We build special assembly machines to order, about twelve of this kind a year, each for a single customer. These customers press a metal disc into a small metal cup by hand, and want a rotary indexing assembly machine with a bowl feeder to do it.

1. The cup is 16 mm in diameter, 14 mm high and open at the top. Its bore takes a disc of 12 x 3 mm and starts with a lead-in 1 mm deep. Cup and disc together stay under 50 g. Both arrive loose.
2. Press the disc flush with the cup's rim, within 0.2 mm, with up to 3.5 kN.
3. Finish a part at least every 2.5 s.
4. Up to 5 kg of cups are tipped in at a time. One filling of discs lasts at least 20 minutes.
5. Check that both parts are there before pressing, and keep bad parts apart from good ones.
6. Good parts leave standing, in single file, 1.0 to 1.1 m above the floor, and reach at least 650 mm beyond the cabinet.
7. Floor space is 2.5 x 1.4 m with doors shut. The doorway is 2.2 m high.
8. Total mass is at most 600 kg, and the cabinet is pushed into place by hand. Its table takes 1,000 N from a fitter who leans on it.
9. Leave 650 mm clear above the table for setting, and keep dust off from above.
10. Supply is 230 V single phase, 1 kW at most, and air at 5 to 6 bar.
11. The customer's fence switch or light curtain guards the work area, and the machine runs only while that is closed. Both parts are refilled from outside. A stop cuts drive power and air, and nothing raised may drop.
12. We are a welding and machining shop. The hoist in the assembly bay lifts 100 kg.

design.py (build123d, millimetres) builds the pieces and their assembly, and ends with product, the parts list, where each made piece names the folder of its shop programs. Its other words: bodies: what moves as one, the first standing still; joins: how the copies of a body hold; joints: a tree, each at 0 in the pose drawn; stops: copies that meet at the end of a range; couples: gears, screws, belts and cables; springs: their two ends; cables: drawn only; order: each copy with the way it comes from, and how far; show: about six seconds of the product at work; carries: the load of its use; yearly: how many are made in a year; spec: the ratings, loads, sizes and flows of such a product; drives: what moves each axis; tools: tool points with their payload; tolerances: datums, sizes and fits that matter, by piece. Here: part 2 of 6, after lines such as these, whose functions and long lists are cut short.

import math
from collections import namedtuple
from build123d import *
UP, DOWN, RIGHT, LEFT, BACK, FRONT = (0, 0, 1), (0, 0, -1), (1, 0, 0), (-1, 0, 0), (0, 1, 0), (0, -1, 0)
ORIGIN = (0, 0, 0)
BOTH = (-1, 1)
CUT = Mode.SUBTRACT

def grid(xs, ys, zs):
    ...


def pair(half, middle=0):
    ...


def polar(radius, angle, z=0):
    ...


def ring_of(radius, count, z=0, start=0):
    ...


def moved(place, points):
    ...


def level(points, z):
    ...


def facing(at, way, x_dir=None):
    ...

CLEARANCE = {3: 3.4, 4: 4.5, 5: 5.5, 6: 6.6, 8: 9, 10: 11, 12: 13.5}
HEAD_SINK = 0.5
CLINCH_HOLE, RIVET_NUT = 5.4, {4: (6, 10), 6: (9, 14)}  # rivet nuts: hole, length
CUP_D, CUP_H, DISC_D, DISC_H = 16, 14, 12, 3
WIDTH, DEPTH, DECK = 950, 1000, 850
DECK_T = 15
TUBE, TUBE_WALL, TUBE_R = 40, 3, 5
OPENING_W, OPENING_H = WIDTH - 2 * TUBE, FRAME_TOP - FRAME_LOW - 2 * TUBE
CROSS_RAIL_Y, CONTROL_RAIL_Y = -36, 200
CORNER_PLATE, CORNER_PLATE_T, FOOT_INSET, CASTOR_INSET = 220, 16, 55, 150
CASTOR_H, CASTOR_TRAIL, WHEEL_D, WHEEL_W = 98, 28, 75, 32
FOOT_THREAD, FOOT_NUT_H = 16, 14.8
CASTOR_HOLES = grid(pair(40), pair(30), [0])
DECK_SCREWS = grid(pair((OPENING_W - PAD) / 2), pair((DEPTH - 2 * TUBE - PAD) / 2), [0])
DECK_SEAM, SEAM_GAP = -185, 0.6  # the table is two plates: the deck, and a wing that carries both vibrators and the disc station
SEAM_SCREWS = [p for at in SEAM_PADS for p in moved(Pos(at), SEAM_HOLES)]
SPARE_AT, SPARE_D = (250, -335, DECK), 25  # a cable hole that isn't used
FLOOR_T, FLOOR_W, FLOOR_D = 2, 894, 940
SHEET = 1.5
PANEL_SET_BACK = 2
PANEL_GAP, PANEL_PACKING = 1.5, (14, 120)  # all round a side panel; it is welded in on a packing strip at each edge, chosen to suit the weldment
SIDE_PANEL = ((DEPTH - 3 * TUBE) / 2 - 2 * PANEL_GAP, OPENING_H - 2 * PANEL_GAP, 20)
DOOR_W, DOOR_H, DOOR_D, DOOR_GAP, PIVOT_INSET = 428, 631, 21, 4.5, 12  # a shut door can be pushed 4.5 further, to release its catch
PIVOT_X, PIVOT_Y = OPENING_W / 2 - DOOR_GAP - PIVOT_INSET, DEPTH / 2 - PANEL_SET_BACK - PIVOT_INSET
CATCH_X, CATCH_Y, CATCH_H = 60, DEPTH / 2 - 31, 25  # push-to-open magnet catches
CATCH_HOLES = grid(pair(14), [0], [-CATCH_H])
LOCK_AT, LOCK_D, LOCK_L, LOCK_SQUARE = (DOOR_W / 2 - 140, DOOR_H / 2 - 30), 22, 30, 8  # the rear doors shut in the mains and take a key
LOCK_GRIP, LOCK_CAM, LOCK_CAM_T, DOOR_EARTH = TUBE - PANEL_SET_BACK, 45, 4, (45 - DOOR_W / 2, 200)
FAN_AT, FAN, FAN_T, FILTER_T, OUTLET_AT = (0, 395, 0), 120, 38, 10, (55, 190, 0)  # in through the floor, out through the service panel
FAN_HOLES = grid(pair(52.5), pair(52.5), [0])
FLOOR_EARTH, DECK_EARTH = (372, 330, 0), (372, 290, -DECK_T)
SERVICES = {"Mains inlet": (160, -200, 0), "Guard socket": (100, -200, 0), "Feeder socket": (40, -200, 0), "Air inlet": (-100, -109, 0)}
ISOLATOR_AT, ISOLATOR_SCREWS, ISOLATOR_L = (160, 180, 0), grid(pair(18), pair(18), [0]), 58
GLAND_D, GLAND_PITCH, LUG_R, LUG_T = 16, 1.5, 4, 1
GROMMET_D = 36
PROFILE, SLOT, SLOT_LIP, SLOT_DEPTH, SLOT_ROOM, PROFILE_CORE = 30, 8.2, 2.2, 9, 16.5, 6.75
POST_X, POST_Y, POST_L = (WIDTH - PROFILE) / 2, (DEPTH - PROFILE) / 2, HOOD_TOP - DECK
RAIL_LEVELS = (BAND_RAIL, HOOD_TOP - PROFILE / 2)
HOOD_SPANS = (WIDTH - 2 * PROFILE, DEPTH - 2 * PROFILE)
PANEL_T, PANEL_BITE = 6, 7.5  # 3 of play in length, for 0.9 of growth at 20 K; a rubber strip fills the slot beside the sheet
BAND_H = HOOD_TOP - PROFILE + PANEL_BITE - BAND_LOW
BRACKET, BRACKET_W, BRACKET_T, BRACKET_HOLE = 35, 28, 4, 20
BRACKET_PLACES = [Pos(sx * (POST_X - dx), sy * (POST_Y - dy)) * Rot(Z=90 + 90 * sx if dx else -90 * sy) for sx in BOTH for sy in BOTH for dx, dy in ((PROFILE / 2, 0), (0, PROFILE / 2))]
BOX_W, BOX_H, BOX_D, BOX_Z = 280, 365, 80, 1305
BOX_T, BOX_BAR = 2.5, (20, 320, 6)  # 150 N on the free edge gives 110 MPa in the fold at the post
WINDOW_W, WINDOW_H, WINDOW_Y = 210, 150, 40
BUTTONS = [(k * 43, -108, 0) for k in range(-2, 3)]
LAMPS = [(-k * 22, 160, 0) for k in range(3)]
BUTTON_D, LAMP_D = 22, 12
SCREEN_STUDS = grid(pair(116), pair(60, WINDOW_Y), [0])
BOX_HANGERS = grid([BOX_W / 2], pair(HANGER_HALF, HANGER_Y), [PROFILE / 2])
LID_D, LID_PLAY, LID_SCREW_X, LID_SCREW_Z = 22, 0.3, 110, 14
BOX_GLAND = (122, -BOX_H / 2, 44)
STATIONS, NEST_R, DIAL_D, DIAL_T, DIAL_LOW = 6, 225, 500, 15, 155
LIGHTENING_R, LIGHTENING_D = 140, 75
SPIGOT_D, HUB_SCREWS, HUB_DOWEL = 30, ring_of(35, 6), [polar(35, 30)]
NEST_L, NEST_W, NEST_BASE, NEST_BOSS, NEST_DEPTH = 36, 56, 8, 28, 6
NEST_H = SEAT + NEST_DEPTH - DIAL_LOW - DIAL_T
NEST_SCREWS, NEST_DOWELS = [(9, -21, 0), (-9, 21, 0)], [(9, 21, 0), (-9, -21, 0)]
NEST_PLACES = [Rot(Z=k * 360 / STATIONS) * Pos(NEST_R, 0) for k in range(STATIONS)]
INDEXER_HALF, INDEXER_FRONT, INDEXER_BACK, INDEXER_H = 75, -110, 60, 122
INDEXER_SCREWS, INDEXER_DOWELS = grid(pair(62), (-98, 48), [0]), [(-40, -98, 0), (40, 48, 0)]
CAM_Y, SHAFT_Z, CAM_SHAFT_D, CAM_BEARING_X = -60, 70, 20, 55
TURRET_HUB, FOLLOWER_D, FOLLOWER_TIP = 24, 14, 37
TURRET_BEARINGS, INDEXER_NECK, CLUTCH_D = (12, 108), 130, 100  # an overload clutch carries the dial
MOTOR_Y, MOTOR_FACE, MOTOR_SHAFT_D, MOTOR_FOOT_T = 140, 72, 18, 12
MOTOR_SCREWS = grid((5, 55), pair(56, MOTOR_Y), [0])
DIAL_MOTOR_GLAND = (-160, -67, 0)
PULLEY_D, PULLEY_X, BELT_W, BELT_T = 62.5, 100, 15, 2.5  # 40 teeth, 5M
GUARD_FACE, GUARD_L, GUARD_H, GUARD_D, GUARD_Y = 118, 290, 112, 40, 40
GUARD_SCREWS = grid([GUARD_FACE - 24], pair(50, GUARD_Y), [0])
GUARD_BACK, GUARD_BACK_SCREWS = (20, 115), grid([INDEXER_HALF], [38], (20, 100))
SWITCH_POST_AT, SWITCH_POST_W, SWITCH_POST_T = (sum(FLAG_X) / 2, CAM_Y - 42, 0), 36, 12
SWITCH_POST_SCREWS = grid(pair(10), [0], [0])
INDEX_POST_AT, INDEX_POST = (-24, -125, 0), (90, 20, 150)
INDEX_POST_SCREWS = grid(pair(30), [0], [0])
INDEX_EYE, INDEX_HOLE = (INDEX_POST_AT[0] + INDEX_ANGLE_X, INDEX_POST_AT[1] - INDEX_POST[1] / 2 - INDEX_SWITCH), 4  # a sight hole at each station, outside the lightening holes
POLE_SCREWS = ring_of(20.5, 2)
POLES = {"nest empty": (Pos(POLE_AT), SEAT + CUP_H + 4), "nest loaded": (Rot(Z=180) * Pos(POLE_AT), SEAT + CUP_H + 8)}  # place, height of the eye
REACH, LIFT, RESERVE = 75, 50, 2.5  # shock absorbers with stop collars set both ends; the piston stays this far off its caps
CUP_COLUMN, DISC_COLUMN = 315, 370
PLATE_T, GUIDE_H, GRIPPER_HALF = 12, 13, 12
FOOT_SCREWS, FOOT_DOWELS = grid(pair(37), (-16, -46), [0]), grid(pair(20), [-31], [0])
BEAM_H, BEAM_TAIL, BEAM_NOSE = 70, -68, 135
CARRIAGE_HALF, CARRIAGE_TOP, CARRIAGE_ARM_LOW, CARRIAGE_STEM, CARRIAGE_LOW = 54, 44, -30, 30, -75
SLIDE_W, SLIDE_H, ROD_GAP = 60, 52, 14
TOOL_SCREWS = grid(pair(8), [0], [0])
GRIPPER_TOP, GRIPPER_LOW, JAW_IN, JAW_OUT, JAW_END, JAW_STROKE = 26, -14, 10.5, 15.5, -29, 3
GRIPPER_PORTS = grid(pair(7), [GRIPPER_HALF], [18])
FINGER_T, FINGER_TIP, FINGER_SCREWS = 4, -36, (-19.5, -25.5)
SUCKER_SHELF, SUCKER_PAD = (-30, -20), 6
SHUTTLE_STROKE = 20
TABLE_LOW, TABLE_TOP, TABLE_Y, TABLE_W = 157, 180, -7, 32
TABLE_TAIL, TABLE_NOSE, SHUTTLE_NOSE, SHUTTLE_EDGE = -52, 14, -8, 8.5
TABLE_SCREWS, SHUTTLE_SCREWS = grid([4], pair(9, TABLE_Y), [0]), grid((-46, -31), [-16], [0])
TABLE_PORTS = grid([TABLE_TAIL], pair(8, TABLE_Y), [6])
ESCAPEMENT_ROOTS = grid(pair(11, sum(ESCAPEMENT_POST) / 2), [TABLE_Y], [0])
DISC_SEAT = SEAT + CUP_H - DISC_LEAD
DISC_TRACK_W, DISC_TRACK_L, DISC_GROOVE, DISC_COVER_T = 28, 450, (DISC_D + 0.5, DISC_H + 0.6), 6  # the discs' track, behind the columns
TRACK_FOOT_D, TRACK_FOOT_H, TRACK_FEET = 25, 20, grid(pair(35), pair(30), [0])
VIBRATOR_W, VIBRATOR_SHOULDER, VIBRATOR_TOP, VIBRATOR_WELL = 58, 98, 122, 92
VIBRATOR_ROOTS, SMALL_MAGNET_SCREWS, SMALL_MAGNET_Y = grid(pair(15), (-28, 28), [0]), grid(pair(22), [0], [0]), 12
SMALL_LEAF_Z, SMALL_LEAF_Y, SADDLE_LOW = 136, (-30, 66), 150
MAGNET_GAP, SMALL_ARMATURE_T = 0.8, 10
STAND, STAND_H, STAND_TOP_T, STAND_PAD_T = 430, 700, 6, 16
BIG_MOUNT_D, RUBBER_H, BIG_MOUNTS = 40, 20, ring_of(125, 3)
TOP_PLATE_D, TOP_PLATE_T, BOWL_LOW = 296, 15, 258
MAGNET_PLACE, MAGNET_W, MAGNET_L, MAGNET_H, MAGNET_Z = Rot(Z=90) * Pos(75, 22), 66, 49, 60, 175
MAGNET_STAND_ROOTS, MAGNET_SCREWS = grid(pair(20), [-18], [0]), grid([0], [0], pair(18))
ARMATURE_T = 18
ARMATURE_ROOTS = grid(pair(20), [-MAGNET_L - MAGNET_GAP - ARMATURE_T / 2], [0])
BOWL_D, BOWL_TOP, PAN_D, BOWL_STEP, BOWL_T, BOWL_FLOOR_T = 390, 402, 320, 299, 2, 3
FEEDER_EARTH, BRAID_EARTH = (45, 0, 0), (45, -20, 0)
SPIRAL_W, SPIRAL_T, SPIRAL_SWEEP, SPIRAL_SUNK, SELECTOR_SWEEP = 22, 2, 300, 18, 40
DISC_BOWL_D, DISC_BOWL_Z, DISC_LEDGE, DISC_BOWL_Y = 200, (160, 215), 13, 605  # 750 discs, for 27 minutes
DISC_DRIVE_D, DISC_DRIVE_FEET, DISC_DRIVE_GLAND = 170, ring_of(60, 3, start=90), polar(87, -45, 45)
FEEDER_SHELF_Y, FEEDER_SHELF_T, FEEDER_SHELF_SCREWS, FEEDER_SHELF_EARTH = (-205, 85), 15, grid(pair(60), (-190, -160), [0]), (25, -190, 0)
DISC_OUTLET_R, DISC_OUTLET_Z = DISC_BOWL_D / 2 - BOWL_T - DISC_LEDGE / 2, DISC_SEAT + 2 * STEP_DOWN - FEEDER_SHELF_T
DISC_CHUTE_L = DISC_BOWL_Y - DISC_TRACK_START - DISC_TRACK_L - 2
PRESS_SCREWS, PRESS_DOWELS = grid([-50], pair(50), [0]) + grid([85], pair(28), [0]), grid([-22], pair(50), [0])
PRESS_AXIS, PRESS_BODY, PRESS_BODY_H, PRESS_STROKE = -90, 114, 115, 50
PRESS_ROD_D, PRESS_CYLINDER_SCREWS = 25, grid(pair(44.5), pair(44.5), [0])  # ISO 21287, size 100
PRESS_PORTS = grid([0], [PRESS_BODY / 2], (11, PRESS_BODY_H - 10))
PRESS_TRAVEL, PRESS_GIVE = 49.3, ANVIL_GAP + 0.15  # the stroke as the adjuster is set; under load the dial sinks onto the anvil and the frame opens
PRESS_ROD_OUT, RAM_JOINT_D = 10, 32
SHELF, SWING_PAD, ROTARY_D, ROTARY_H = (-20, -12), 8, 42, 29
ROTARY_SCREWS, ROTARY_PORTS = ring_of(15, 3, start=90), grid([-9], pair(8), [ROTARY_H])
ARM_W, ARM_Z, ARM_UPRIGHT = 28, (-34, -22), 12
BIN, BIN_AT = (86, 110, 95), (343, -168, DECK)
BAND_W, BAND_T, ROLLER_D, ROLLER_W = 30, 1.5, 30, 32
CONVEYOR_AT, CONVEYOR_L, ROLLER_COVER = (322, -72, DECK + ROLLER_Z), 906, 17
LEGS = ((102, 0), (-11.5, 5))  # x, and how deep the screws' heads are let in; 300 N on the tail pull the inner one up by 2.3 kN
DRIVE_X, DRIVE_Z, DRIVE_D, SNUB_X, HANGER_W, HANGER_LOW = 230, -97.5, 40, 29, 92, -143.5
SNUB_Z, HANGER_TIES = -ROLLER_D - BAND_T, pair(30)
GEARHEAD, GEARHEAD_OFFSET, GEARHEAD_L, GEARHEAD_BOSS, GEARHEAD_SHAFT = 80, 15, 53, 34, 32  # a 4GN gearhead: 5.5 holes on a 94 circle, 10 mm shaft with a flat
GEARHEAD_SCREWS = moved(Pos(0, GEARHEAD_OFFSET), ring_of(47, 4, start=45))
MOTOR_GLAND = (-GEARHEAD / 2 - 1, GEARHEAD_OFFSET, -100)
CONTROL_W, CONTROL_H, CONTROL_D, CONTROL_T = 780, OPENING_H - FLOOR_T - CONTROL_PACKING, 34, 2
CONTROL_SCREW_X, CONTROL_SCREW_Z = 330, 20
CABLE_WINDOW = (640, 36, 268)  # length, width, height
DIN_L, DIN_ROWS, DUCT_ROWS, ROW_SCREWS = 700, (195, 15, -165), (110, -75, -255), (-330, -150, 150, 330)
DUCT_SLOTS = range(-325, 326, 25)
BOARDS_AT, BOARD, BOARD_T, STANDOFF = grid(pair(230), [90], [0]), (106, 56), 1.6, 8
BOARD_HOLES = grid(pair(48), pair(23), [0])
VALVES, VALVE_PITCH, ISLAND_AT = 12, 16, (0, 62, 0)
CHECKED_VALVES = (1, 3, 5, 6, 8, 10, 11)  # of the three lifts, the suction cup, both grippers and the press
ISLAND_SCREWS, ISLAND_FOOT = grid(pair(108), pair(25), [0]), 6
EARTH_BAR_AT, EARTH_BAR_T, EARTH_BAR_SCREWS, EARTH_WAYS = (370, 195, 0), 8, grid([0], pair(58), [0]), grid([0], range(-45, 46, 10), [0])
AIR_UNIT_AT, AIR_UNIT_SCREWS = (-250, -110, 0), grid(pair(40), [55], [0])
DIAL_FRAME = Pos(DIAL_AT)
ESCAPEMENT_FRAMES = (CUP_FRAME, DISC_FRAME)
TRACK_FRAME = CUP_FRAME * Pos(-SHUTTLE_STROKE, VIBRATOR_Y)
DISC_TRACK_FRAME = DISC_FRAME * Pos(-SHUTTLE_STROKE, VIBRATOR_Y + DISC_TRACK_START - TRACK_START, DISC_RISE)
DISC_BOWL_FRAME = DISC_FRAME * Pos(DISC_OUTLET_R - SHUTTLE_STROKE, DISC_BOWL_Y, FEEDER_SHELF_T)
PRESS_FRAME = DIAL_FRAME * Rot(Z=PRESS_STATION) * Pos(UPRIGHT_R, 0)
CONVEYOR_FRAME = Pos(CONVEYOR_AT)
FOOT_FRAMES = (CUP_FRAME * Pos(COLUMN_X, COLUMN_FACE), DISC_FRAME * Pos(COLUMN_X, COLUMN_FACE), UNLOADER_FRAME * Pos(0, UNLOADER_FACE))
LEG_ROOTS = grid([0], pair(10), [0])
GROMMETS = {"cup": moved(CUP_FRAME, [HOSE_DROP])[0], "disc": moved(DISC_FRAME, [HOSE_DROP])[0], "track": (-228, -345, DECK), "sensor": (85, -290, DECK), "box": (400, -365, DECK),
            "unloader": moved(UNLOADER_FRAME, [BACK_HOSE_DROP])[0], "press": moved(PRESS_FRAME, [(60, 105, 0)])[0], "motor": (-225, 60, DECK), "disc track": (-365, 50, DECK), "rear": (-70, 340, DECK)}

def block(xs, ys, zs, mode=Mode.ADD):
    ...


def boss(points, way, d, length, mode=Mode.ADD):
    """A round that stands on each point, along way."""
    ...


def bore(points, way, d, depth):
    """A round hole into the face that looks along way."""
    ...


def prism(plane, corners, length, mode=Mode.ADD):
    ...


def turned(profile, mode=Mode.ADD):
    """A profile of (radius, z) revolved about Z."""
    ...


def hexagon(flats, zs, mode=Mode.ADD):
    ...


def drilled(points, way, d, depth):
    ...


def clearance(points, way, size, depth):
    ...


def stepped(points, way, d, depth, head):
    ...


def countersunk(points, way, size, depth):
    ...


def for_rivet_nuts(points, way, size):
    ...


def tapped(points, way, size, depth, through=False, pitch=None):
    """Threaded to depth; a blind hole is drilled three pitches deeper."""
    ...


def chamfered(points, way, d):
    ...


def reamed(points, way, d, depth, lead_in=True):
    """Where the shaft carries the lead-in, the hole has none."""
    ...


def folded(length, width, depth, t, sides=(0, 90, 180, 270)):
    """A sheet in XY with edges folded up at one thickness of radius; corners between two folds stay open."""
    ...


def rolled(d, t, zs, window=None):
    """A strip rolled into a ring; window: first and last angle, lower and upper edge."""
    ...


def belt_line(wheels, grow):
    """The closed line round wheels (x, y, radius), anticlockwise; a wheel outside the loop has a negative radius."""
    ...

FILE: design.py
def make_gripper():  # 16 mm parallel gripper; origin between its mounting holes
    with BuildPart() as part:
        block(pair(15.3), pair(GRIPPER_HALF), (-8, GRIPPER_TOP))
        block(pair(19), pair(8), (GRIPPER_LOW, -8))
        for side in BOTH:
            block((side * 3.5, side * 17.5), pair(6.03), (-12.03, -8.97), CUT)
            block((side * (JAW_IN - JAW_STROKE), side * JAW_OUT), pair(4.03), (GRIPPER_LOW, -12), CUT)
            for y in pair(5.5):  # switch grooves
                block((side * 12.5, side * 16), pair(2, y), (6, GRIPPER_TOP), CUT)
        for y in pair(5.5):  # switches: open, and shut on a cup
            block((-15, -12.5), pair(1.8, y), (10, GRIPPER_TOP - 1))
        bore(moved(Pos(0, GRIPPER_HALF), TOOL_SCREWS), BACK, CLEARANCE[4], 2 * GRIPPER_HALF)
        bore(GRIPPER_PORTS, BACK, 5, 5)
    return part.part


def make_gripper_jaw():  # open
    with BuildPart() as part:
        block((3.5 + JAW_STROKE, 17.5), pair(6), (-12, -9))
        block((JAW_IN, JAW_OUT), pair(4), (JAW_END, -12))
        bore(grid([JAW_OUT], [0], FINGER_SCREWS), RIGHT, 3, JAW_OUT - JAW_IN)
    return part.part


SUCKER_L = DISC_COLUMN - BEAM_H / 2 + CARRIAGE_TOP - ROD_GAP - SLIDE_H / 2 + SUCKER_SHELF[1] + 2 - LIFT - DISC_SEAT - DISC_H


def make_suction_cup():  # on a sprung M8 x 1 stem; its port at z = 0
    low = -SUCKER_L
    with BuildPart() as part:
        turned([(0, 0), (4, 0), (4, -36), (2, -36), (2, low + 14), (3.5, low + 14), (3.5, low + 5), (2.5, low + 3), (5, low), (4.3, low), (1, low + 3), (0, low + 3)])
        bore([ORIGIN], UP, 5, 5)
    return part.part


def make_slide_table():  # 8 mm air slide, origin under the pick point
    with BuildPart() as part:
        block((TABLE_TAIL, TABLE_NOSE), pair(TABLE_W / 2, TABLE_Y), (0, 15))
        block((TABLE_TAIL + 6, TABLE_NOSE - 6), pair(3.03, TABLE_Y), (9, 15), CUT)
        block((TABLE_TAIL + 6, TABLE_NOSE - 6), pair(4.03, TABLE_Y), (8.97, 12.03), CUT)
        bore(level(TABLE_SCREWS, 15), UP, CLEARANCE[4], 15)
        bore(level(TABLE_SCREWS, 15), UP, 7.5, 4 + HEAD_SINK)
        bore(TABLE_PORTS, LEFT, 5, 5)
        for x in pair(SHUTTLE_STROKE / 2, -28):  # reed switches
            block(pair(7, x), (TABLE_Y - TABLE_W / 2 - 3, TABLE_Y - TABLE_W / 2), (3, 7))
    return part.part


def make_slide_table_top():
    high = TABLE_TOP - TABLE_LOW
    runner = (TABLE_TAIL + 6, TABLE_NOSE - 6 - SHUTTLE_STROKE)
    with BuildPart() as part:
        block((TABLE_TAIL, SHUTTLE_NOSE), (TABLE_Y - TABLE_W / 2, SHUTTLE_EDGE), (15.05, high))
        block(runner, pair(3, TABLE_Y), (9, 16))
        block(runner, pair(4, TABLE_Y), (9, 12))
        bore(level(SHUTTLE_SCREWS, high), UP, 3, 6.5)
    return part.part


def make_rotary_actuator():  # vane actuator, shaft down; the stops on its bracket limit it to 180 degrees
    with BuildPart() as part:
        turned([(3.02, -3), (6.95, -3), (6.95, 0), (ROTARY_D / 2, 0), (ROTARY_D / 2, ROTARY_H - 1), (ROTARY_D / 2 - 1, ROTARY_H), (0, ROTARY_H), (0, ROTARY_H - 4), (3.02, ROTARY_H - 4)])
        boss([(0, 0, 9)], UP, 34, 12, CUT)
        bore(ROTARY_SCREWS, DOWN, 3, 7)
        bore(ROTARY_PORTS, UP, 5, 5)
        block((6, 16), pair(4), (ROTARY_H, ROTARY_H + 5))  # its two switches
    return part.part


def make_rotary_vane():
    low = ARM_Z[0] - SHELF[1]
    with BuildPart() as part:
        boss([(0, 0, low)], UP, 5.98, ROTARY_H - 4.05 - low)
        block((0, 16.7), pair(2), (9.05, 20.95))
        block(pair(3), (2.5, 4), (low, low + 11), CUT)
    return part.part


def make_press_cylinder():  # 100 mm bore, with a stroke adjuster on its tail rod
    with BuildPart() as part:
        block(pair(PRESS_BODY / 2), pair(PRESS_BODY / 2), (0, PRESS_BODY_H))
        fillet(part.edges().filter_by(Axis.Z), 8)
        for angle in (0, 90, 180, 270):  # switch grooves
            with Locations(Rot(Z=angle)):
                for y in pair(26):
                    block((PRESS_BODY / 2 - 3, PRESS_BODY), pair(5, y), (18, PRESS_BODY_H - 15), CUT)
        boss([(0, 0, 22)], UP, 100, 24 + PRESS_STROKE, CUT)
        boss([ORIGIN], UP, PRESS_ROD_D + 0.06, PRESS_BODY_H, CUT)
        bore(PRESS_CYLINDER_SCREWS, DOWN, 10, 20)
        bore(level(PRESS_CYLINDER_SCREWS, PRESS_BODY_H), UP, 14, 8)
        bore(PRESS_PORTS, BACK, 10, 9)
        bore(PRESS_PORTS, BACK, 6, 16)
        for (x, y, z), way in zip(PRESS_PORTS, (UP, DOWN)):  # air passages
            boss([(x, y - 13, z)], way, 5, 12, CUT)
    return part.part


def make_press_rod():  # drawn in
    r, piston, collar = PRESS_ROD_D / 2, 22 + PRESS_STROKE, PRESS_BODY_H + PRESS_TRAVEL
    with BuildPart() as part:
        turned([(0, -PRESS_ROD_OUT), (r - 0.5, -PRESS_ROD_OUT), (r, 0.5 - PRESS_ROD_OUT), (r, piston), (49.95, piston), (49.95, piston + 24), (r, piston + 24), (r, collar), (32, collar), (32, collar + 28), (r, collar + 28), (r, collar + 50), (0, collar + 50)])
        hexagon(55, (collar + 28, collar + 46))
        bore([(0, 0, -PRESS_ROD_OUT)], DOWN, 12, 24)
    return part.part


def make_indexer_housing():
    with BuildPart() as part:
        block(pair(INDEXER_HALF), (INDEXER_FRONT, INDEXER_BACK), (0, INDEXER_H))
        fillet(part.edges().filter_by(Axis.Z), 5)
        boss([(0, 0, INDEXER_H)], UP, 96, INDEXER_NECK - INDEXER_H)
        block(pair(CAM_BEARING_X), (INDEXER_FRONT + 10, INDEXER_BACK - 10), (29, INDEXER_H - 10), CUT)  # oil bath
        boss([(0, 0, TURRET_BEARINGS[0])], UP, 62, TURRET_BEARINGS[1] - TURRET_BEARINGS[0] + 18, CUT)
        boss([(0, 0, INDEXER_H)], UP, 46, 20, CUT)
        boss([(-INDEXER_HALF, CAM_Y, SHAFT_Z)], RIGHT, 47, 2 * INDEXER_HALF, CUT)
        bore(INDEXER_SCREWS, DOWN, 8, 20)
        bore(INDEXER_DOWELS, DOWN, 6, 14)
        bore(GUARD_BACK_SCREWS, RIGHT, 4, 10)
        boss([(45, INDEXER_FRONT, 50)], FRONT, 18, 3)  # oil sight glass
    return part.part


def make_indexer_cap():  # eccentric cap with its lip seal
    with BuildPart() as part:
        turned([(10.1, -5), (23.5, -5), (23.5, 0), (34, 0), (34, 3), (33, 4), (10.1, 4)])
        bore(ring_of(28.5, 4, 4, 45), UP, 5, 2)
    return part.part


def make_indexer_turret():
    low, high = TURRET_BEARINGS
    with BuildPart() as part:
        turned([(0, low + 1), (17.48, low + 1), (17.48, low + 18), (21, low + 18), (21, SHAFT_Z - 12), (TURRET_HUB, SHAFT_Z - 12), (TURRET_HUB, SHAFT_Z + 12), (21, SHAFT_Z + 12), (21, high), (17.48, high),
                (17.48, DIAL_LOW - 5), (0, DIAL_LOW - 5)])
        for angle in range(0, 360, 360 // STATIONS):  # needle followers
            boss([polar(TURRET_HUB - 2, angle, SHAFT_Z)], polar(1, angle), FOLLOWER_D, FOLLOWER_TIP - TURRET_HUB + 2)
        block((14, 20), pair(5), (INDEXER_NECK + 2, DIAL_LOW - 5))  # key
    return part.part


def make_dial_clutch():  # sprung rollers that drop back in at one place only; hub and flange are drawn as one
    r, spigot, low = CLUTCH_D / 2, SPIGOT_D / 2 - 0.01, INDEXER_NECK + 1
    with BuildPart() as part:
        turned([(17.48, low), (r - 4, low), (r - 4, DIAL_LOW - 14), (r, DIAL_LOW - 14), (r, DIAL_LOW), (spigot, DIAL_LOW), (spigot, DIAL_LOW + 12), (spigot - 1, DIAL_LOW + 13), (0, DIAL_LOW + 13), (0, DIAL_LOW - 5), (17.48, DIAL_LOW - 5)])
        block((14, 20.2), pair(5), (low, DIAL_LOW - 5), CUT)
        bore(level(HUB_SCREWS, DIAL_LOW), UP, 8, 12)
        bore(level(HUB_DOWEL, DIAL_LOW), UP, 8, 9)
    return part.part


def make_indexer_camshaft():  # along Z; the hourglass cam without its rib
    r, throat = CAM_SHAFT_D / 2 - 0.01, -CAM_Y - FOLLOWER_TIP - 1.5
    with BuildPart() as part:
        with BuildSketch(Plane.XZ) as outline:
            with BuildLine():
                Polyline((30, 24), (14, 24), (14, CAM_BEARING_X), (r, CAM_BEARING_X), (r, 124), (r - 1, 125), (0, 125), (0, -116), (r - 1, -116), (r, -115), (r, -CAM_BEARING_X), (14, -CAM_BEARING_X), (14, -24), (30, -24))
                ThreePointArc((30, -24), (throat, 0), (30, 24))
            make_face()
        revolve(outline.sketch, Axis.Z)
        block((r - 3, r + 2.5), pair(2.99), (PULLEY_X - 18, PULLEY_X + 10))  # key
    return part.part


def make_dial_motor():  # origin on the shaft at the gear case's face, shaft along +X
    with BuildPart() as part:
        block((-85, 0), pair(45), (MOTOR_FOOT_T - SHAFT_Z, 48))
        fillet(part.edges().filter_by(Axis.X).group_by(Axis.Z)[-1], 25)
        block((-82, -2), pair(68), (-SHAFT_Z, MOTOR_FOOT_T - SHAFT_Z))
        boss([(-85, 0, 0)], LEFT, 108, 115)
        for angle in range(0, 360, 20):  # cooling fins
            with Locations(Rot(X=angle)):
                block((-195, -92), pair(1.2), (52, 60))
        boss([(-200, 0, 0)], LEFT, 120, 60)  # fan and brake cover
        block((DIAL_MOTOR_GLAND[0], -100), (-78, -50), pair(28))  # terminal box
        bore([DIAL_MOTOR_GLAND], LEFT, GLAND_D, 10)
        bore([ORIGIN], RIGHT, MOTOR_SHAFT_D + 0.04, 60)
        with BuildSketch(Plane.XY.offset(-SHAFT_Z)) as slots:
            with Locations([(x - MOTOR_FACE, y - MOTOR_Y) for x, y, _ in MOTOR_SCREWS]):
                SlotOverall(17, CLEARANCE[8], rotation=90)
        extrude(slots.sketch, MOTOR_FOOT_T, mode=CUT)
    return part.part


def make_dial_motor_shaft():  # along Z
    r, seat = MOTOR_SHAFT_D / 2 - 0.01, PULLEY_X - MOTOR_FACE
    with BuildPart() as part:
        turned([(0, -59.9), (r, -59.9), (r, seat + 10), (r - 1, seat + 11), (0, seat + 11)])
        block((r - 3, r + 2.5), pair(2.99), (seat - 18, seat + 10))  # key
    return part.part


def make_pulley(d):  # flanged, with a keyway and a hub for the set screw
    r, half = PULLEY_D / 2, BELT_W / 2 + 1
    with BuildPart() as part:
        turned([(d / 2, -20), (20, -20), (20, -half - 1.5), (r + 4, -half - 1.5), (r + 4, -half), (r, -half), (r, half), (r + 4, half), (r + 4, half + 1.5), (d / 2, half + 1.5)])
        block((0, d / 2 + 2.7), pair(3), (-20, 20), CUT)
        bore([(20, 0, -15)], RIGHT, 5, 20)
    return part.part


def make_belt(wheels, t, width):  # the toothed belt and its pulleys are drawn without teeth
    with BuildPart() as part:
        extrude(Face(belt_line(wheels, t), [belt_line(wheels, 0)]), width / 2, both=True)
    return part.part


DRIVE_WHEELS = [(CAM_Y, SHAFT_Z, PULLEY_D / 2), (MOTOR_Y, SHAFT_Z, PULLEY_D / 2)]
CONVEYOR_WHEELS = [(0, 0, ROLLER_D / 2), (DRIVE_X - SNUB_X, SNUB_Z, -ROLLER_D / 2 - BAND_T), (DRIVE_X, DRIVE_Z, DRIVE_D / 2), (DRIVE_X + SNUB_X, SNUB_Z, -ROLLER_D / 2 - BAND_T), (CONVEYOR_L, 0, ROLLER_D / 2)]


def make_conveyor_motor():  # origin on the shaft at the gearhead's face, shaft along +Z
    with BuildPart() as part:
        block(pair(GEARHEAD / 2), pair(GEARHEAD / 2, GEARHEAD_OFFSET), (-GEARHEAD_L, 0))
        fillet(part.edges().filter_by(Axis.Z), 6)
        boss([(0, GEARHEAD_OFFSET, -GEARHEAD_L)], DOWN, GEARHEAD - 1, 82)
        fillet(part.edges().group_by(Axis.Z)[0], 8)
        boss([ORIGIN], UP, GEARHEAD_BOSS, 3)
        bore([(0, 0, 3)], UP, 10.04, 33)
        bore(GEARHEAD_SCREWS, UP, CLEARANCE[5], GEARHEAD_L)
        boss([MOTOR_GLAND], RIGHT, 24, 6)
        bore([MOTOR_GLAND], LEFT, GLAND_D, 10)
    return part.part


def make_conveyor_motor_shaft():
    with BuildPart() as part:
        turned([(0, -29.9), (4.99, -29.9), (4.99, GEARHEAD_SHAFT - 0.5), (4.5, GEARHEAD_SHAFT), (0, GEARHEAD_SHAFT)])
        block((4, 6), pair(4), (7, GEARHEAD_SHAFT), CUT)
    return part.part


def make_magnet(width, length, high):  # E core with a potted coil; its back at y = 0, its poles toward -Y
    with BuildPart() as part:
        block(pair(width / 2), (-length, -8), pair(high / 2 - 10))
        block(pair(width / 2), (-8, 0), pair(high / 2))
        block(pair(width / 2 - 10), (3 - length, -12), pair(high / 2 - 1))
        for x in pair(width / 4):
            block(pair(5, x), (-length, 3 - length), pair(high), CUT)
    return part.part


def make_bowl_magnet():
    with BuildPart() as part:
        add(make_magnet(MAGNET_W, MAGNET_L, MAGNET_H))
        bore(MAGNET_SCREWS, BACK, 6, 11)
    return part.part


def make_track_magnet():
    with BuildPart() as part:
        add(make_magnet(36, SADDLE_LOW - SMALL_ARMATURE_T - VIBRATOR_WELL - MAGNET_GAP, 38), rotation=(-90, 0, 0))
        block(pair(VIBRATOR_W / 2 - 2), pair(12), (0, 4))
        bore(level(SMALL_MAGNET_SCREWS, 4), UP, CLEARANCE[4], 4)
    return part.part


def make_track_armature():
    with BuildPart() as part:
        block(pair(VIBRATOR_W / 2 - 2), pair(10), (-SMALL_ARMATURE_T, 0))
        bore(SMALL_MAGNET_SCREWS, UP, 4, SMALL_ARMATURE_T)
    return part.part


ARMATURE_SCREWS = [(x, 0, 0) for x, _, _ in ARMATURE_ROOTS]


def make_bowl_armature():
    with BuildPart() as part:
        block(pair(MAGNET_W / 2), pair(ARMATURE_T / 2), (MAGNET_Z - MAGNET_H / 2 - BOWL_LOW + TOP_PLATE_T, 0))
        bore(ARMATURE_SCREWS, UP, 8, 18)
    return part.part


def make_disc_drive():  # leaves and magnet under a cover whose lip reaches over the top plate, on three rubber feet
    top, r = DISC_BOWL_Z[0] - 2, DISC_DRIVE_D / 2
    with BuildPart() as part:
        turned([(0, 15), (r, 15), (r, top), (r - 7, top), (r - 7, top - 2), (r - 2.5, top - 2), (r - 2.5, top - 11.5), (0, top - 11.5)])
        boss(DISC_DRIVE_FEET, UP, 30, 15)
        bore(DISC_DRIVE_FEET, DOWN, 6, 12)
        boss([DISC_DRIVE_GLAND], polar(-1, -45), 24, 6)
        bore([DISC_DRIVE_GLAND], polar(1, -45), GLAND_D, 10)
    return part.part


def make_disc_bowl():  # on the drive's top plate; discs climb anticlockwise, and a wiper lets one layer into the chute
    (low, top), r, sweep_angle = DISC_BOWL_Z, DISC_BOWL_D / 2, 330
    floor, plate, (groove, high) = low + BOWL_FLOOR_T, DISC_DRIVE_D / 2 - 3, DISC_GROOVE
    rise = DISC_OUTLET_Z - floor
    path = Edge.make_helix(rise * 360 / sweep_angle, rise, DISC_OUTLET_R + 0.25).moved(Pos(0, 0, floor - 1.1) * Rot(Z=180 - sweep_angle))
    with BuildPart() as part:
        turned([(0, low - 13), (plate, low - 13), (plate, low - 4.5), (plate - 4.5, low - 4.5), (plate - 4.5, low), (r, low), (r, top), (r - BOWL_T, top), (r - BOWL_T, floor), (r - 25, floor), (0, floor + 8)])
        with BuildSketch(Plane(path @ 0, x_dir=polar(1, 180 - sweep_angle), z_dir=path % 0)):
            Rectangle(DISC_LEDGE + 0.5, SPIRAL_T)
        sweep(path=path, is_frenet=True)
        block(pair(groove / 2 + 2.5, -DISC_OUTLET_R), (-DISC_CHUTE_L, 0.5), (DISC_OUTLET_Z - 2.5, DISC_OUTLET_Z + high + 1.5))
        block(pair(groove / 2, -DISC_OUTLET_R), (-DISC_CHUTE_L, 1), (DISC_OUTLET_Z, DISC_OUTLET_Z + high), CUT)
        prism(Plane.XY.offset(DISC_OUTLET_Z + high - 1), [polar(r - 1, 150)[:2], polar(r - 1, 170)[:2], polar(r - DISC_LEDGE - 3, 170)[:2]], BOWL_T)
    return part.part


def make_castor_plate():  # top face at z = 0
    with BuildPart() as part:
        block(pair(50), pair(40), (-4, 0))
        fillet(part.edges().filter_by(Axis.Z), 8)
        turned([(0, -4), (29, -4), (29, -11), (6, -11), (6, -17.1), (10, -17.1), (10, -20), (0, -20)])
        bore(CASTOR_HOLES, UP, CLEARANCE[8], 4)
    return part.part


AXLE_Z = WHEEL_D / 2 - CASTOR_H


def make_castor_fork():
    with BuildPart() as part:
        boss([(0, 0, -17)], UP, 56, 5.95)
        for y in (WHEEL_W / 2 + 3.1, -WHEEL_W / 2 - 0.1):
            prism(Plane.XZ.offset(-y), [(-20, -14), (20, -14), (CASTOR_TRAIL + 11, AXLE_Z), (CASTOR_TRAIL + 6, AXLE_Z - 10), (CASTOR_TRAIL - 8, AXLE_Z - 10), (-20, -24)], 3)
        boss([(CASTOR_TRAIL, -WHEEL_W / 2 - 7, AXLE_Z)], BACK, 10, WHEEL_W + 14)
        bore([ORIGIN], UP, 12.1, 18)
    return part.part


def make_castor_wheel():
    r, half = WHEEL_D / 2, WHEEL_W / 2
    with BuildPart() as part:
        turned([(5.05, -half), (12, -half), (14, 4 - half), (26, 4 - half), (28, -half), (r, -half), (r, half), (28, half), (26, half - 4), (14, half - 4), (12, half), (5.05, half)])
        fillet(part.edges().filter_by(GeomType.CIRCLE).group_by(SortBy.RADIUS)[-1], 5)
    return part.part


def make_cabinet_foot():
    with BuildPart() as part:
        turned([(0, 0), (47.5, 0), (47.5, 7), (44, 10), (8, 12), (8, 149), (7, 150), (0, 150)])
        hexagon(27, (10, 32))
    return part.part


def make_stand_foot():
    with BuildPart() as part:
        turned([(0, 0), (42.5, 0), (42.5, 8), (30, 12), (26, 20), (8, 27), (8, 139), (7, 140), (0, 140)])
        hexagon(24, (24, 38))
        hexagon(24, (58, 72))
    return part.part


def make_door_catch():  # top at z = 0, its magnet toward -Y
    with BuildPart() as part:
        block(pair(20), (-3.5, 10), (-CATCH_H, 0))
        block(pair(9), (CATCH_Y - DEPTH / 2 + PANEL_SET_BACK + SHEET, 0), (-CATCH_H, -10))
        bore(CATCH_HOLES, DOWN, CLEARANCE[4], CATCH_H)
    return part.part


def make_lock_body():  # z = 0 is the door's outer face
    with BuildPart() as part:
        turned([(7.05, -4), (14.5, -4), (15, 0), (LOCK_D / 2, 0), (LOCK_D / 2, LOCK_L), (5.05, LOCK_L), (5.05, 6), (7.05, 6)])
        block((-9.5, 2), (-2, 9.5), (-4, -1), CUT)  # a quarter turn for the insert's nose
    return part.part


def make_lock_insert():  # locked
    with BuildPart() as part:
        turned([(0, -3), (7, -3), (7, 5.95), (5, 5.95), (5, LOCK_L + 0.05), (6.5, LOCK_L + 0.05), (6.5, LOCK_GRIP), (0, LOCK_GRIP)])
        block(pair(2), (6, 9), (-3, -1.05))
        block(pair(LOCK_SQUARE / 2), pair(LOCK_SQUARE / 2), (LOCK_GRIP, LOCK_GRIP + LOCK_CAM_T - 0.2))
        block(pair(3.5), pair(3.5), (-3, 4), CUT)  # for the key
        bore([(0, 0, LOCK_GRIP + LOCK_CAM_T)], UP, 6, 14)
    return part.part


def make_lock_cam():
    with BuildPart() as part:
        block(pair(9), (-9, LOCK_CAM), (0, LOCK_CAM_T))
        fillet(part.edges().filter_by(Axis.Z), 6)
        block(pair(LOCK_SQUARE / 2 + 0.03), pair(LOCK_SQUARE / 2 + 0.03), (0, LOCK_CAM_T), CUT)
    return part.part


def make_glazing_strip(span):  # along X; it presses on the sheet at y = 0 and lies on the rail at z = 0, its barb under the slot's lip
    gap = SLOT - PANEL_T
    with BuildPart() as part:
        prism(Plane.YZ.offset(1 - span / 2), [(-0.3, 2), (-0.3, -5), (gap - 0.7, -5), (gap + 0.6, -SLOT_LIP), (gap, -SLOT_LIP), (gap, 0), (gap + 2, 0), (gap, 2)], span - 2)
    return part.part


def make_corner_bracket():
    with BuildPart() as part:
        prism(Plane.XZ.offset(-BRACKET_W / 2), [(0, 0), (BRACKET, 0), (BRACKET, BRACKET_T), (BRACKET_T, BRACKET), (0, BRACKET)], BRACKET_W)
        block((BRACKET_T, BRACKET), pair(BRACKET_W / 2 - 3), (BRACKET_T, BRACKET), CUT)
        bore([(BRACKET_HOLE, 0, BRACKET_T)], UP, CLEARANCE[6], BRACKET_T)
        bore([(BRACKET_T, 0, BRACKET_HOLE)], RIGHT, CLEARANCE[6], BRACKET_T)
    return part.part


def make_slot_nut():  # for the 8 mm slot; z = 0 is the profile's face, the slot runs along Y
    with BuildPart() as part:
        prism(Plane.XZ.offset(-8), [(s * x, z) for s in BOTH for x, z in [(3.9, -0.5), (3.9, -SLOT_LIP), (7.5, -SLOT_LIP), (7.5, -4.5), (5.5, -7)][::s]], 16)
        bore([ORIGIN], UP, 6, 7)
    return part.part


def make_touch_screen():  # 10 inch, for mounting behind a window
    with BuildPart() as part:
        block(pair(124), pair(88), (0, 3))
        block(pair(110), pair(84), (3, 36))
        block(pair(WINDOW_W / 2 + 1), pair(WINDOW_H / 2 + 1), (0, 6), CUT)
        bore(moved(Pos(0, -WINDOW_Y), SCREEN_STUDS), DOWN, CLEARANCE[4], 3)
    return part.part


def make_panel_device(d, head, length):  # head: its profile in front of the panel at z = 0
    with BuildPart() as part:
        turned([(0, -length), (d / 2 - 1.5, -length), (d / 2 - 1.5, -14), (d / 2, -14), (d / 2, 0), *head])
    return part.part


BUTTON_FACE = [(13.5, 0), (13.5, 2), (12.5, 3), (9.5, 3), (9.5, 2), (0, 2)]
STOP_FACE = [(13.5, 0), (13.5, 4), (8, 4), (8, 10), (15, 11), (15, 16), (9, 19), (0, 20)]
LAMP_FACE = [(8, 0), (8, 2), (5, 2), (4, 5), (0, 6)]


def make_din_rail():  # EN 60715, 35 x 7.5
    with BuildPart() as part:
        prism(Plane.YZ.offset(-DIN_L / 2), [(s * y, z) for s in BOTH for y, z in [(13.5, 0), (13.5, 6.5), (17.5, 6.5), (17.5, 7.5), (12.5, 7.5), (12.5, 1)][::s]], DIN_L)
        bore(grid(ROW_SCREWS, [0], [1]), UP, CLEARANCE[4], 1)
    return part.part


def make_duct():
    with BuildPart() as part:
        block(pair(DIN_L / 2), pair(15), (0, 50))
        block(pair(DIN_L), pair(13.5), (1.5, 50), CUT)
        with Locations(grid(DUCT_SLOTS, [0], [30])):
            Box(10, 40, 40, mode=CUT)
        bore(grid(ROW_SCREWS, [0], [1.5]), UP, CLEARANCE[4], 1.5)
    return part.part


def make_device(width, high, deep):  # clips on the 35 mm rail; z = 0 is the control plate
    with BuildPart() as part:
        block(pair(width / 2), pair(high / 2), (3, 0.7 * deep))
        block(pair(width / 2), pair(0.28 * high), (3, deep))
        block(pair(width), pair(14), (0, 7.5), CUT)
        block(pair(width), pair(17.5), (6.5, 7.5), CUT)
        block(pair(width / 2 - 4), pair(0.12 * high), (deep - 1.5, deep), CUT)
        count = min(int(width // 9), 24)
        bore(grid([(k - (count - 1) / 2) * width / count for k in range(count)], pair(0.39 * high), [0.7 * deep]), UP, 4.5, 4)
    return part.part


def valve_port(k, second):
    return (k - (VALVES - 1) / 2) * VALVE_PITCH, 45, 9 + 12 * second


def make_valve_island():
    with BuildPart() as part:
        block(pair(114), pair(35), (0, ISLAND_FOOT))
        block(pair(102), (-35, 45), (0, 30))
        for k in range(VALVES):
            x, stack = valve_port(k, 0)[0], 12 * (k in CHECKED_VALVES) + 12 * (k == VALVES - 1)  # pilot checks, and the press's own regulator, lie under the valves
            block(pair(7, x), (-35, 36), (30, 56 + stack))
            block(pair(7, x), (-58, 44), (34 + stack, 54 + stack))
        boss([(x, -35, 37)], FRONT, 12, 35)
        for k in range(VALVES):
            bore([valve_port(k, second) for second in (0, 1)], BACK, 8 if k == VALVES - 1 else 4, 8)
        bore([(-102, 0, 17)], LEFT, 8, 10)
        bore(level(ISLAND_SCREWS, ISLAND_FOOT), UP, CLEARANCE[4], ISLAND_FOOT)
    return part.part


def make_air_unit():  # lockable valve, filter-regulator with gauge, twin dump valve with soft start, pressure switch
    with BuildPart() as part:
        block(pair(50), (-15, 65), (0, 3))
        block(pair(65), pair(20), (3, 48))
        boss([(0, -20, 26)], FRONT, 38, 80)
        boss([(0, 20, 26)], BACK, 32, 40)
        boss([(0, 0, 48)], UP, 38, 16)
        block((28, 58), (20, 45), (10, 42))
        block((28, 58), (-45, -20), (10, 42))
        bore([(-65, 0, 26)], LEFT, 8, 10)
        bore([(65, 0, 26)], RIGHT, 8, 10)
        bore(level(AIR_UNIT_SCREWS, 3), UP, CLEARANCE[4], 3)
    return part.part

def make_fan():
    with BuildPart() as part:
        block(pair(FAN / 2), pair(FAN / 2), (0, FAN_T))
        fillet(part.edges().filter_by(Axis.Z), 6)
        boss([ORIGIN], UP, FAN - 6, FAN_T, CUT)
        boss([(0, 0, 3)], UP, 50, FAN_T - 3)
        for angle in (0, 90):
            with Locations(Rot(Z=angle)):
                block(pair(FAN / 2 - 1), pair(2), (FAN_T - 3, FAN_T))
        for r in (32, 41, 50):  # finger guard
            rolled(2 * r + 2, 2, (FAN_T - 2, FAN_T))
        for angle in range(0, 360, 72):
            with Locations(Rot(Z=angle) * Pos(39, 0, 18) * Rot(X=35)):
                Box(32, 30, 1.5)
        bore(level(FAN_HOLES, FAN_T), UP, CLEARANCE[4], FAN_T)
    return part.part


def vent_slots(at, t):
    """The grille under a filter."""
    with BuildSketch() as slots:
        for k in range(-4, 5):
            with Locations((at[0] + 12 * k, at[1])):
                SlotOverall(round(2 * math.sqrt(55**2 - (12 * k) ** 2)), 7, rotation=90)
    extrude(slots.sketch, t, mode=CUT)


def make_filter():  # a cassette whose mat pulls out at one side; the mat is not drawn
    with BuildPart() as part:
        block(pair(FAN / 2 + 2), pair(FAN / 2 + 2), (0, FILTER_T))
        fillet(part.edges().filter_by(Axis.Z), 6)
        vent_slots(ORIGIN, FILTER_T)
        boss([ORIGIN], UP, FAN - 6, FILTER_T - 2, CUT)
        bore(FAN_HOLES, DOWN, CLEARANCE[4], FILTER_T)
    return part.part


def make_earth_bar():  # a screw terminal for each wire
    with BuildPart() as part:
        block(pair(5), pair(65), (0, EARTH_BAR_T))
        boss(level(EARTH_WAYS, EARTH_BAR_T), UP, 6, 3)
        bore(moved(Pos(5, 0, EARTH_BAR_T / 2), EARTH_WAYS), RIGHT, 4, 10)
        bore(EARTH_BAR_SCREWS, DOWN, CLEARANCE[4], EARTH_BAR_T)
    return part.part


def make_bin():
    with BuildPart() as part:
        block(pair(BIN[0] / 2), pair(BIN[1] / 2), (0, BIN[2]))
        fillet(part.edges().filter_by(Axis.Z), 5)
        offset(amount=-2, openings=part.faces().sort_by(Axis.Z)[-1])
    return part.part


def make_nozzle():
    with BuildPart() as part:
        turned([(0, -3), (1.5, -3), (1.5, 0), (3.5, 0), (3.5, 14), (0, 14)])
        boss([(0, 0, 4)], FRONT, 3, 6)
        bore([(0, 0, 14)], UP, 4, 6)
        bore([(0, 0, 14)], UP, 2, 11)
        bore([(0, -6, 4)], FRONT, 1.5, 6)
    return part.part


def make_cable_frame():
    length, width, _ = CABLE_WINDOW
    with BuildPart() as part:
        with BuildSketch(Plane.XY.offset(-2)):
            SlotOverall(length + 1.6, width + 1.6)
        extrude(amount=2)
        with BuildSketch():
            SlotOverall(length, width)
        extrude(amount=CONTROL_T)
        with BuildSketch(Plane.XY.offset(CONTROL_T)):
            SlotOverall(length + 10, width + 10)
        extrude(amount=2)
        with BuildSketch():
            SlotOverall(length - 4, width - 4)
        extrude(amount=5, both=True, mode=CUT)
    return part.part


# ==== Cabinet, stand and hood ====


def tube(length, mitred=False):
    """Square tube along X; a mitred one has its long side at -Y."""
    with BuildSketch(Plane.YZ) as section:
        RectangleRounded(TUBE, TUBE, TUBE_R)
        RectangleRounded(TUBE - 2 * TUBE_WALL, TUBE - 2 * TUBE_WALL, TUBE_R - TUBE_WALL, mode=CUT)
    extrude(section.sketch, length / 2, both=True)
    if mitred:
        for s in BOTH:
            prism(Plane.XY.offset(-TUBE), [(s * (length / 2 + 1), -TUBE / 2 - 1), (s * (length / 2 + 1), TUBE / 2 + 1), (s * (length / 2 - TUBE - 1), TUBE / 2 + 1)], 2 * TUBE, CUT)
    drilled([(0, TUBE / 2, 0)], BACK, 4, TUBE_WALL)  # vent for welding


def make_plain_tube(length, mitred=False):
    with BuildPart() as part:
        tube(length, mitred)
    return part.part


CATCH_XS = [x + dx for x in pair(CATCH_X) for dx, _, _ in CATCH_HOLES]


def make_door_rail(top):
    way = DOWN if top else UP
    z, y = way[2] * TUBE / 2, DEPTH / 2 - TUBE / 2
    with BuildPart() as part:
        tube(WIDTH, mitred=True)
        for_rivet_nuts(grid(pair(PIVOT_X), [y - PIVOT_Y], [z]), way, 6)
        if top:
            for_rivet_nuts(grid(CATCH_XS, [y - CATCH_Y], [z]), way, 4)
    return part.part


def make_cross_rail():
    with BuildPart() as part:
        tube(OPENING_W)
        for_rivet_nuts(grid(pair(CONTROL_SCREW_X), [0], [TUBE / 2]), UP, 6)
    return part.part


def make_corner_plate():
    with BuildPart() as part:
        block((0, CORNER_PLATE), (0, CORNER_PLATE), (0, CORNER_PLATE_T))
        tapped([(FOOT_INSET, FOOT_INSET, 0)], DOWN, FOOT_THREAD, CORNER_PLATE_T, through=True)
        holes = moved(Pos(CASTOR_INSET, CASTOR_INSET), CASTOR_HOLES)
        tapped(holes, DOWN, 8, CORNER_PLATE_T, through=True)
    return part.part


def make_pad(side, t, thread, holes=(ORIGIN,)):
    with BuildPart() as part:
        block(pair(side / 2), pair(side / 2), (0, t))
        tapped(level(holes, t), UP, thread, t, through=True)
    return part.part


FLOOR_NUTS = [*moved(Pos(FAN_AT), FAN_HOLES), FLOOR_EARTH]


def make_floor():
    notch = OPENING_W / 2 - 1
    with BuildPart() as part:
        block(pair(FLOOR_W / 2), pair(FLOOR_D / 2), (0, FLOOR_T))
        for s in BOTH:
            for y in (-DEPTH / 2 + TUBE / 2, 0, DEPTH / 2 - TUBE / 2):
                block((s * notch, s * WIDTH), pair(TUBE / 2 + 1, y), (0, FLOOR_T), CUT)
        vent_slots(FAN_AT, FLOOR_T)
        clearance(grid(pair(CONTROL_SCREW_X), [CONTROL_RAIL_Y], [FLOOR_T]), UP, 6, FLOOR_T)
        drilled(FLOOR_NUTS, DOWN, CLINCH_HOLE, FLOOR_T)
    return part.part


def make_side_panel(services=False):
    with BuildPart() as part:
        folded(*SIDE_PANEL, SHEET)
        if services:
            drilled(list(SERVICES.values()), DOWN, GLAND_D + 0.2, SHEET)
            vent_slots(OUTLET_AT, SHEET)
            drilled(moved(Pos(OUTLET_AT), FAN_HOLES), DOWN, CLINCH_HOLE, SHEET)
            drilled([ISOLATOR_AT], DOWN, 10, SHEET)
            clearance(moved(Pos(ISOLATOR_AT), ISOLATOR_SCREWS), DOWN, 4, SHEET)
    return part.part


def make_panel_packing():
    with BuildPart() as part:
        block(pair(PANEL_PACKING[0] / 2), pair(PANEL_PACKING[1] / 2), (0, PANEL_GAP))
    return part.part


def on_door(spot, up):
    return spot[0], up * spot[1], 0


def make_door(up=0):
    """A rear door has holes for its lock and its earth stud; up: the side of Y that is its top."""
    with BuildPart() as part:
        folded(DOOR_W, DOOR_H, DOOR_D, SHEET)
        for s in BOTH:
            drilled([(PIVOT_INSET - DOOR_W / 2, s * DOOR_H / 2, PIVOT_INSET)], (0, s, 0), 8.3, SHEET)
        if up:
            drilled([on_door(LOCK_AT, up)], DOWN, LOCK_D + 0.3, SHEET)
            drilled([on_door(DOOR_EARTH, up)], DOWN, 4, SHEET)
    return part.part


def on_deck(frame, points):
    return level(moved(frame, points), 0)


def deck_plate(left, right):
    """The table from one x to another, with the holes that fall there."""

    def holes(feature, points, way, size, depth=DECK_T, **words):
        here = [p for p in points if left < p[0] < right]
        if here:
            feature(here, way, size, depth, **words)

    block((left, right), pair(DEPTH / 2), (-DECK_T, 0))
    holes(drilled, level(GROMMETS.values(), 0), UP, GROMMET_D)
    holes(drilled, level([SPARE_AT], 0), UP, SPARE_D)
    holes(countersunk, DECK_SCREWS + SEAM_SCREWS, UP, 10)
    holes(tapped, [DECK_EARTH], DOWN, 4, 8.5)
    holes(clearance, on_deck(DIAL_FRAME, INDEXER_SCREWS), UP, 8)
    holes(clearance, on_deck(DIAL_FRAME, GUARD_SCREWS), UP, 4)
    holes(clearance, on_deck(DIAL_FRAME * Pos(SWITCH_POST_AT), SWITCH_POST_SCREWS), UP, 5)
    legs = [p for x, _ in LEGS for p in on_deck(CONVEYOR_FRAME * Pos(x, 0), LEG_ROOTS)]
    posts = on_deck(DIAL_FRAME * Pos(INDEX_POST_AT), INDEX_POST_SCREWS) + legs + on_deck(TRACK_FRAME, TRACK_FEET) + on_deck(DISC_TRACK_FRAME, TRACK_FEET)
    holes(clearance, posts + [p for frame in ESCAPEMENT_FRAMES for p in on_deck(frame, ESCAPEMENT_ROOTS)], UP, 6)
    feet = [p for frame in FOOT_FRAMES for p in on_deck(frame, FOOT_SCREWS)]
    holes(tapped, feet + on_deck(PRESS_FRAME, PRESS_SCREWS) + on_deck(DIAL_FRAME, MOTOR_SCREWS) + on_deck(DISC_BOWL_FRAME, FEEDER_SHELF_SCREWS), UP, 8, through=True)
    holes(tapped, [p for place in BRACKET_PLACES for p in on_deck(place, [(BRACKET_HOLE, 0, 0)])], UP, 6, through=True)
    holes(tapped, [p for place, _ in POLES.values() for p in on_deck(DIAL_FRAME * place, POLE_SCREWS)], UP, 5, through=True)
    holes(reamed, [p for frame in FOOT_FRAMES for p in on_deck(frame, FOOT_DOWELS)] + on_deck(PRESS_FRAME, PRESS_DOWELS) + on_deck(DIAL_FRAME, INDEXER_DOWELS), UP, 6)


def make_deck():  # ground on both faces, and shimmed on its four pads until it lies without rocking
    with BuildPart() as part:
        deck_plate(DECK_SEAM + SEAM_GAP / 2, WIDTH / 2)
    return part.part


def make_deck_wing():  # ground to one thickness with the deck, and shimmed level with it
    with BuildPart() as part:
        deck_plate(-WIDTH / 2, DECK_SEAM - SEAM_GAP / 2)
    return part.part


def make_stand_top():
    with BuildPart() as part:
        block(pair(STAND / 2), pair(STAND / 2), (-STAND_TOP_T, 0))
        clearance(BIG_MOUNTS, UP, 8, STAND_TOP_T)
        tapped([ORIGIN], UP, GLAND_D, STAND_TOP_T, through=True, pitch=GLAND_PITCH)
        tapped([FEEDER_EARTH], UP, 4, STAND_TOP_T, through=True)
    return part.part


def profile_outline():
    half, lip, floor = PROFILE / 2, PROFILE / 2 - SLOT_LIP, PROFILE / 2 - SLOT_DEPTH
    side = [(half, SLOT / 2), (lip, SLOT / 2), (lip, SLOT_ROOM / 2), (half - 4.5, SLOT_ROOM / 2), (floor, 4.2)]
    quarter = [(half, 1 - half), *[(x, -y) for x, y in side], *side[::-1], (half, half - 1)]
    return [p for turn in (lambda x, y: (x, y), lambda x, y: (-y, x), lambda x, y: (-x, -y), lambda x, y: (y, -x)) for p in (turn(*q) for q in quarter)]


def profile(length):
    prism(Plane.XY, profile_outline(), length)
    boss([ORIGIN], UP, PROFILE_CORE, length, CUT)


def make_hood_post():
    with BuildPart() as part:
        profile(POST_L)
        for way in (RIGHT, BACK):  # for the key, through to the rail screws
            drilled([tuple(Vector(way) * PROFILE / 2 + Vector(0, 0, z - DECK)) for z in RAIL_LEVELS], way, 6, PROFILE)
    return part.part


def make_hood_rail(length):
    with BuildPart() as part:
        profile(length)
        tapped([ORIGIN], DOWN, 8, 22)
        tapped([(0, 0, length)], UP, 8, 22)
    return part.part


def make_band_panel(span):
    with BuildPart() as part:
        block(pair(span / 2 + PANEL_BITE), (0, BAND_H), pair(PANEL_T / 2))
        chamfer(part.edges().filter_by(Axis.Z), PANEL_BITE)
    return part.part


def make_roof():
    x, y = (span / 2 for span in HOOD_SPANS)
    with BuildPart() as part:
        block(pair(x + PANEL_BITE), pair(y + PANEL_BITE), (0, PANEL_T))
        for sx in BOTH:
            for sy in BOTH:
                block((sx * (x - 0.5), sx * WIDTH), (sy * (y - 0.5), sy * DEPTH), (0, PANEL_T), CUT)
    return part.part


def make_operator_box():
    with BuildPart() as part:
        folded(BOX_W, BOX_H, BOX_D, BOX_T)
        with BuildSketch():
            with Locations((0, WINDOW_Y)):
                RectangleRounded(WINDOW_W, WINDOW_H, 2)
        extrude(amount=BOX_T, mode=CUT)
        drilled(BUTTONS, DOWN, BUTTON_D + 0.3, BOX_T)
        drilled(LAMPS, DOWN, LAMP_D + 0.2, BOX_T)
        drilled(SCREEN_STUDS, DOWN, 4, BOX_T)
        clearance(BOX_HANGERS, RIGHT, 6, BOX_T)
        drilled([BOX_GLAND], FRONT, GLAND_D + 0.2, BOX_T)
        for s in BOTH:
            clearance(grid(pair(LID_SCREW_X), [s * BOX_H / 2], [BOX_D - LID_SCREW_Z]), (0, s, 0), 4, BOX_T)
    return part.part


LID_W, LID_H = BOX_W - 2 * (BOX_T + LID_PLAY), BOX_H - 2 * (BOX_T + LID_PLAY)


def make_box_lid():
    with BuildPart() as part:
        folded(LID_W, LID_H, LID_D, SHEET)
        for s in BOTH:
            drilled(grid(pair(LID_SCREW_X), [s * LID_H / 2], [LID_SCREW_Z]), (0, s, 0), CLINCH_HOLE, SHEET)
    return part.part


ROW_NUTS = grid(ROW_SCREWS, DIN_ROWS + DUCT_ROWS, [0])
AIR_NUTS = moved(Pos(ISLAND_AT), ISLAND_SCREWS) + moved(Pos(AIR_UNIT_AT), AIR_UNIT_SCREWS)
EARTH_NUTS, BOARD_POSTS = moved(Pos(EARTH_BAR_AT), EARTH_BAR_SCREWS), [p for at in BOARDS_AT for p in moved(Pos(at), BOARD_HOLES)]


def make_control_plate():
    length, width, high = CABLE_WINDOW
    with BuildPart() as part:
        folded(CONTROL_W, CONTROL_H, CONTROL_D, CONTROL_T)
        with BuildSketch():
            with Locations((0, high)):
                SlotOverall(length, width)
        extrude(amount=CONTROL_T, mode=CUT)
        for s in BOTH:
            clearance(grid(pair(CONTROL_SCREW_X), [s * CONTROL_H / 2], [CONTROL_SCREW_Z]), (0, s, 0), 6, CONTROL_T)
        drilled(BOARD_POSTS, DOWN, 4.2, CONTROL_T)
        drilled(ROW_NUTS + AIR_NUTS + EARTH_NUTS, DOWN, CLINCH_HOLE, CONTROL_T)
    return part.part


def make_valve_board():
    with BuildPart() as part:
        block(pair(BOARD[0] / 2), pair(BOARD[1] / 2), (0, BOARD_T))
        bore(BOARD_HOLES, DOWN, 3.2, BOARD_T)
    return part.part


# ==== Dial ====


def make_dial():
    top = Pos(0, 0, DIAL_T)
    with BuildPart() as part:
        boss([ORIGIN], UP, DIAL_D, DIAL_T)
        bore(ring_of(LIGHTENING_R, STATIONS, DIAL_T), UP, LIGHTENING_D, DIAL_T)
        reamed([(0, 0, DIAL_T)], UP, SPIGOT_D, DIAL_T, lead_in=False)
        clearance(moved(top, HUB_SCREWS), UP, 8, DIAL_T)
        drilled([p for k in range(STATIONS) for p in moved(top * Rot(Z=k * 360 / STATIONS), [INDEX_EYE])], UP, INDEX_HOLE, DIAL_T)
        reamed(moved(top, HUB_DOWEL), UP, 8, DIAL_T)
        tapped([p for place in NEST_PLACES for p in moved(top * place, NEST_SCREWS)], UP, 5, DIAL_T, through=True)
        reamed([p for place in NEST_PLACES for p in moved(top * place, NEST_DOWELS)], UP, 5, DIAL_T)
    return part.part


def make_nest():
    with BuildPart() as part:
        block(pair(NEST_L / 2), pair(NEST_W / 2), (0, NEST_BASE))
        fillet(part.edges().filter_by(Axis.Z), 4)
        boss([ORIGIN], UP, NEST_BOSS, NEST_H)
        stepped([(0, 0, NEST_H)], UP, 8, NEST_H, (CUP_D + 0.2, NEST_DEPTH))
        chamfered([(0, 0, NEST_H)], UP, CUP_D + 0.2)
        clearance(level(NEST_SCREWS, NEST_BASE), UP, 5, NEST_BASE)
        reamed(level(NEST_DOWELS, NEST_BASE), UP, 5, NEST_BASE)
    return part.part


GUARD_PLACE = facing((GUARD_FACE, GUARD_Y, GUARD_H / 2), LEFT, FRONT)


def make_belt_guard():
    inward = GUARD_PLACE.inverse()
    with BuildPart() as part:
        folded(GUARD_L, GUARD_H, GUARD_D, SHEET)
        drilled(moved(inward, [(GUARD_FACE, CAM_Y, SHAFT_Z)]), DOWN, CAM_SHAFT_D + 8, SHEET)
        drilled(moved(inward, GUARD_SCREWS), FRONT, CLINCH_HOLE, SHEET)
    return part.part


GUARD_BACK_PLACE = facing((INDEXER_HALF, 0, 0), RIGHT, BACK)
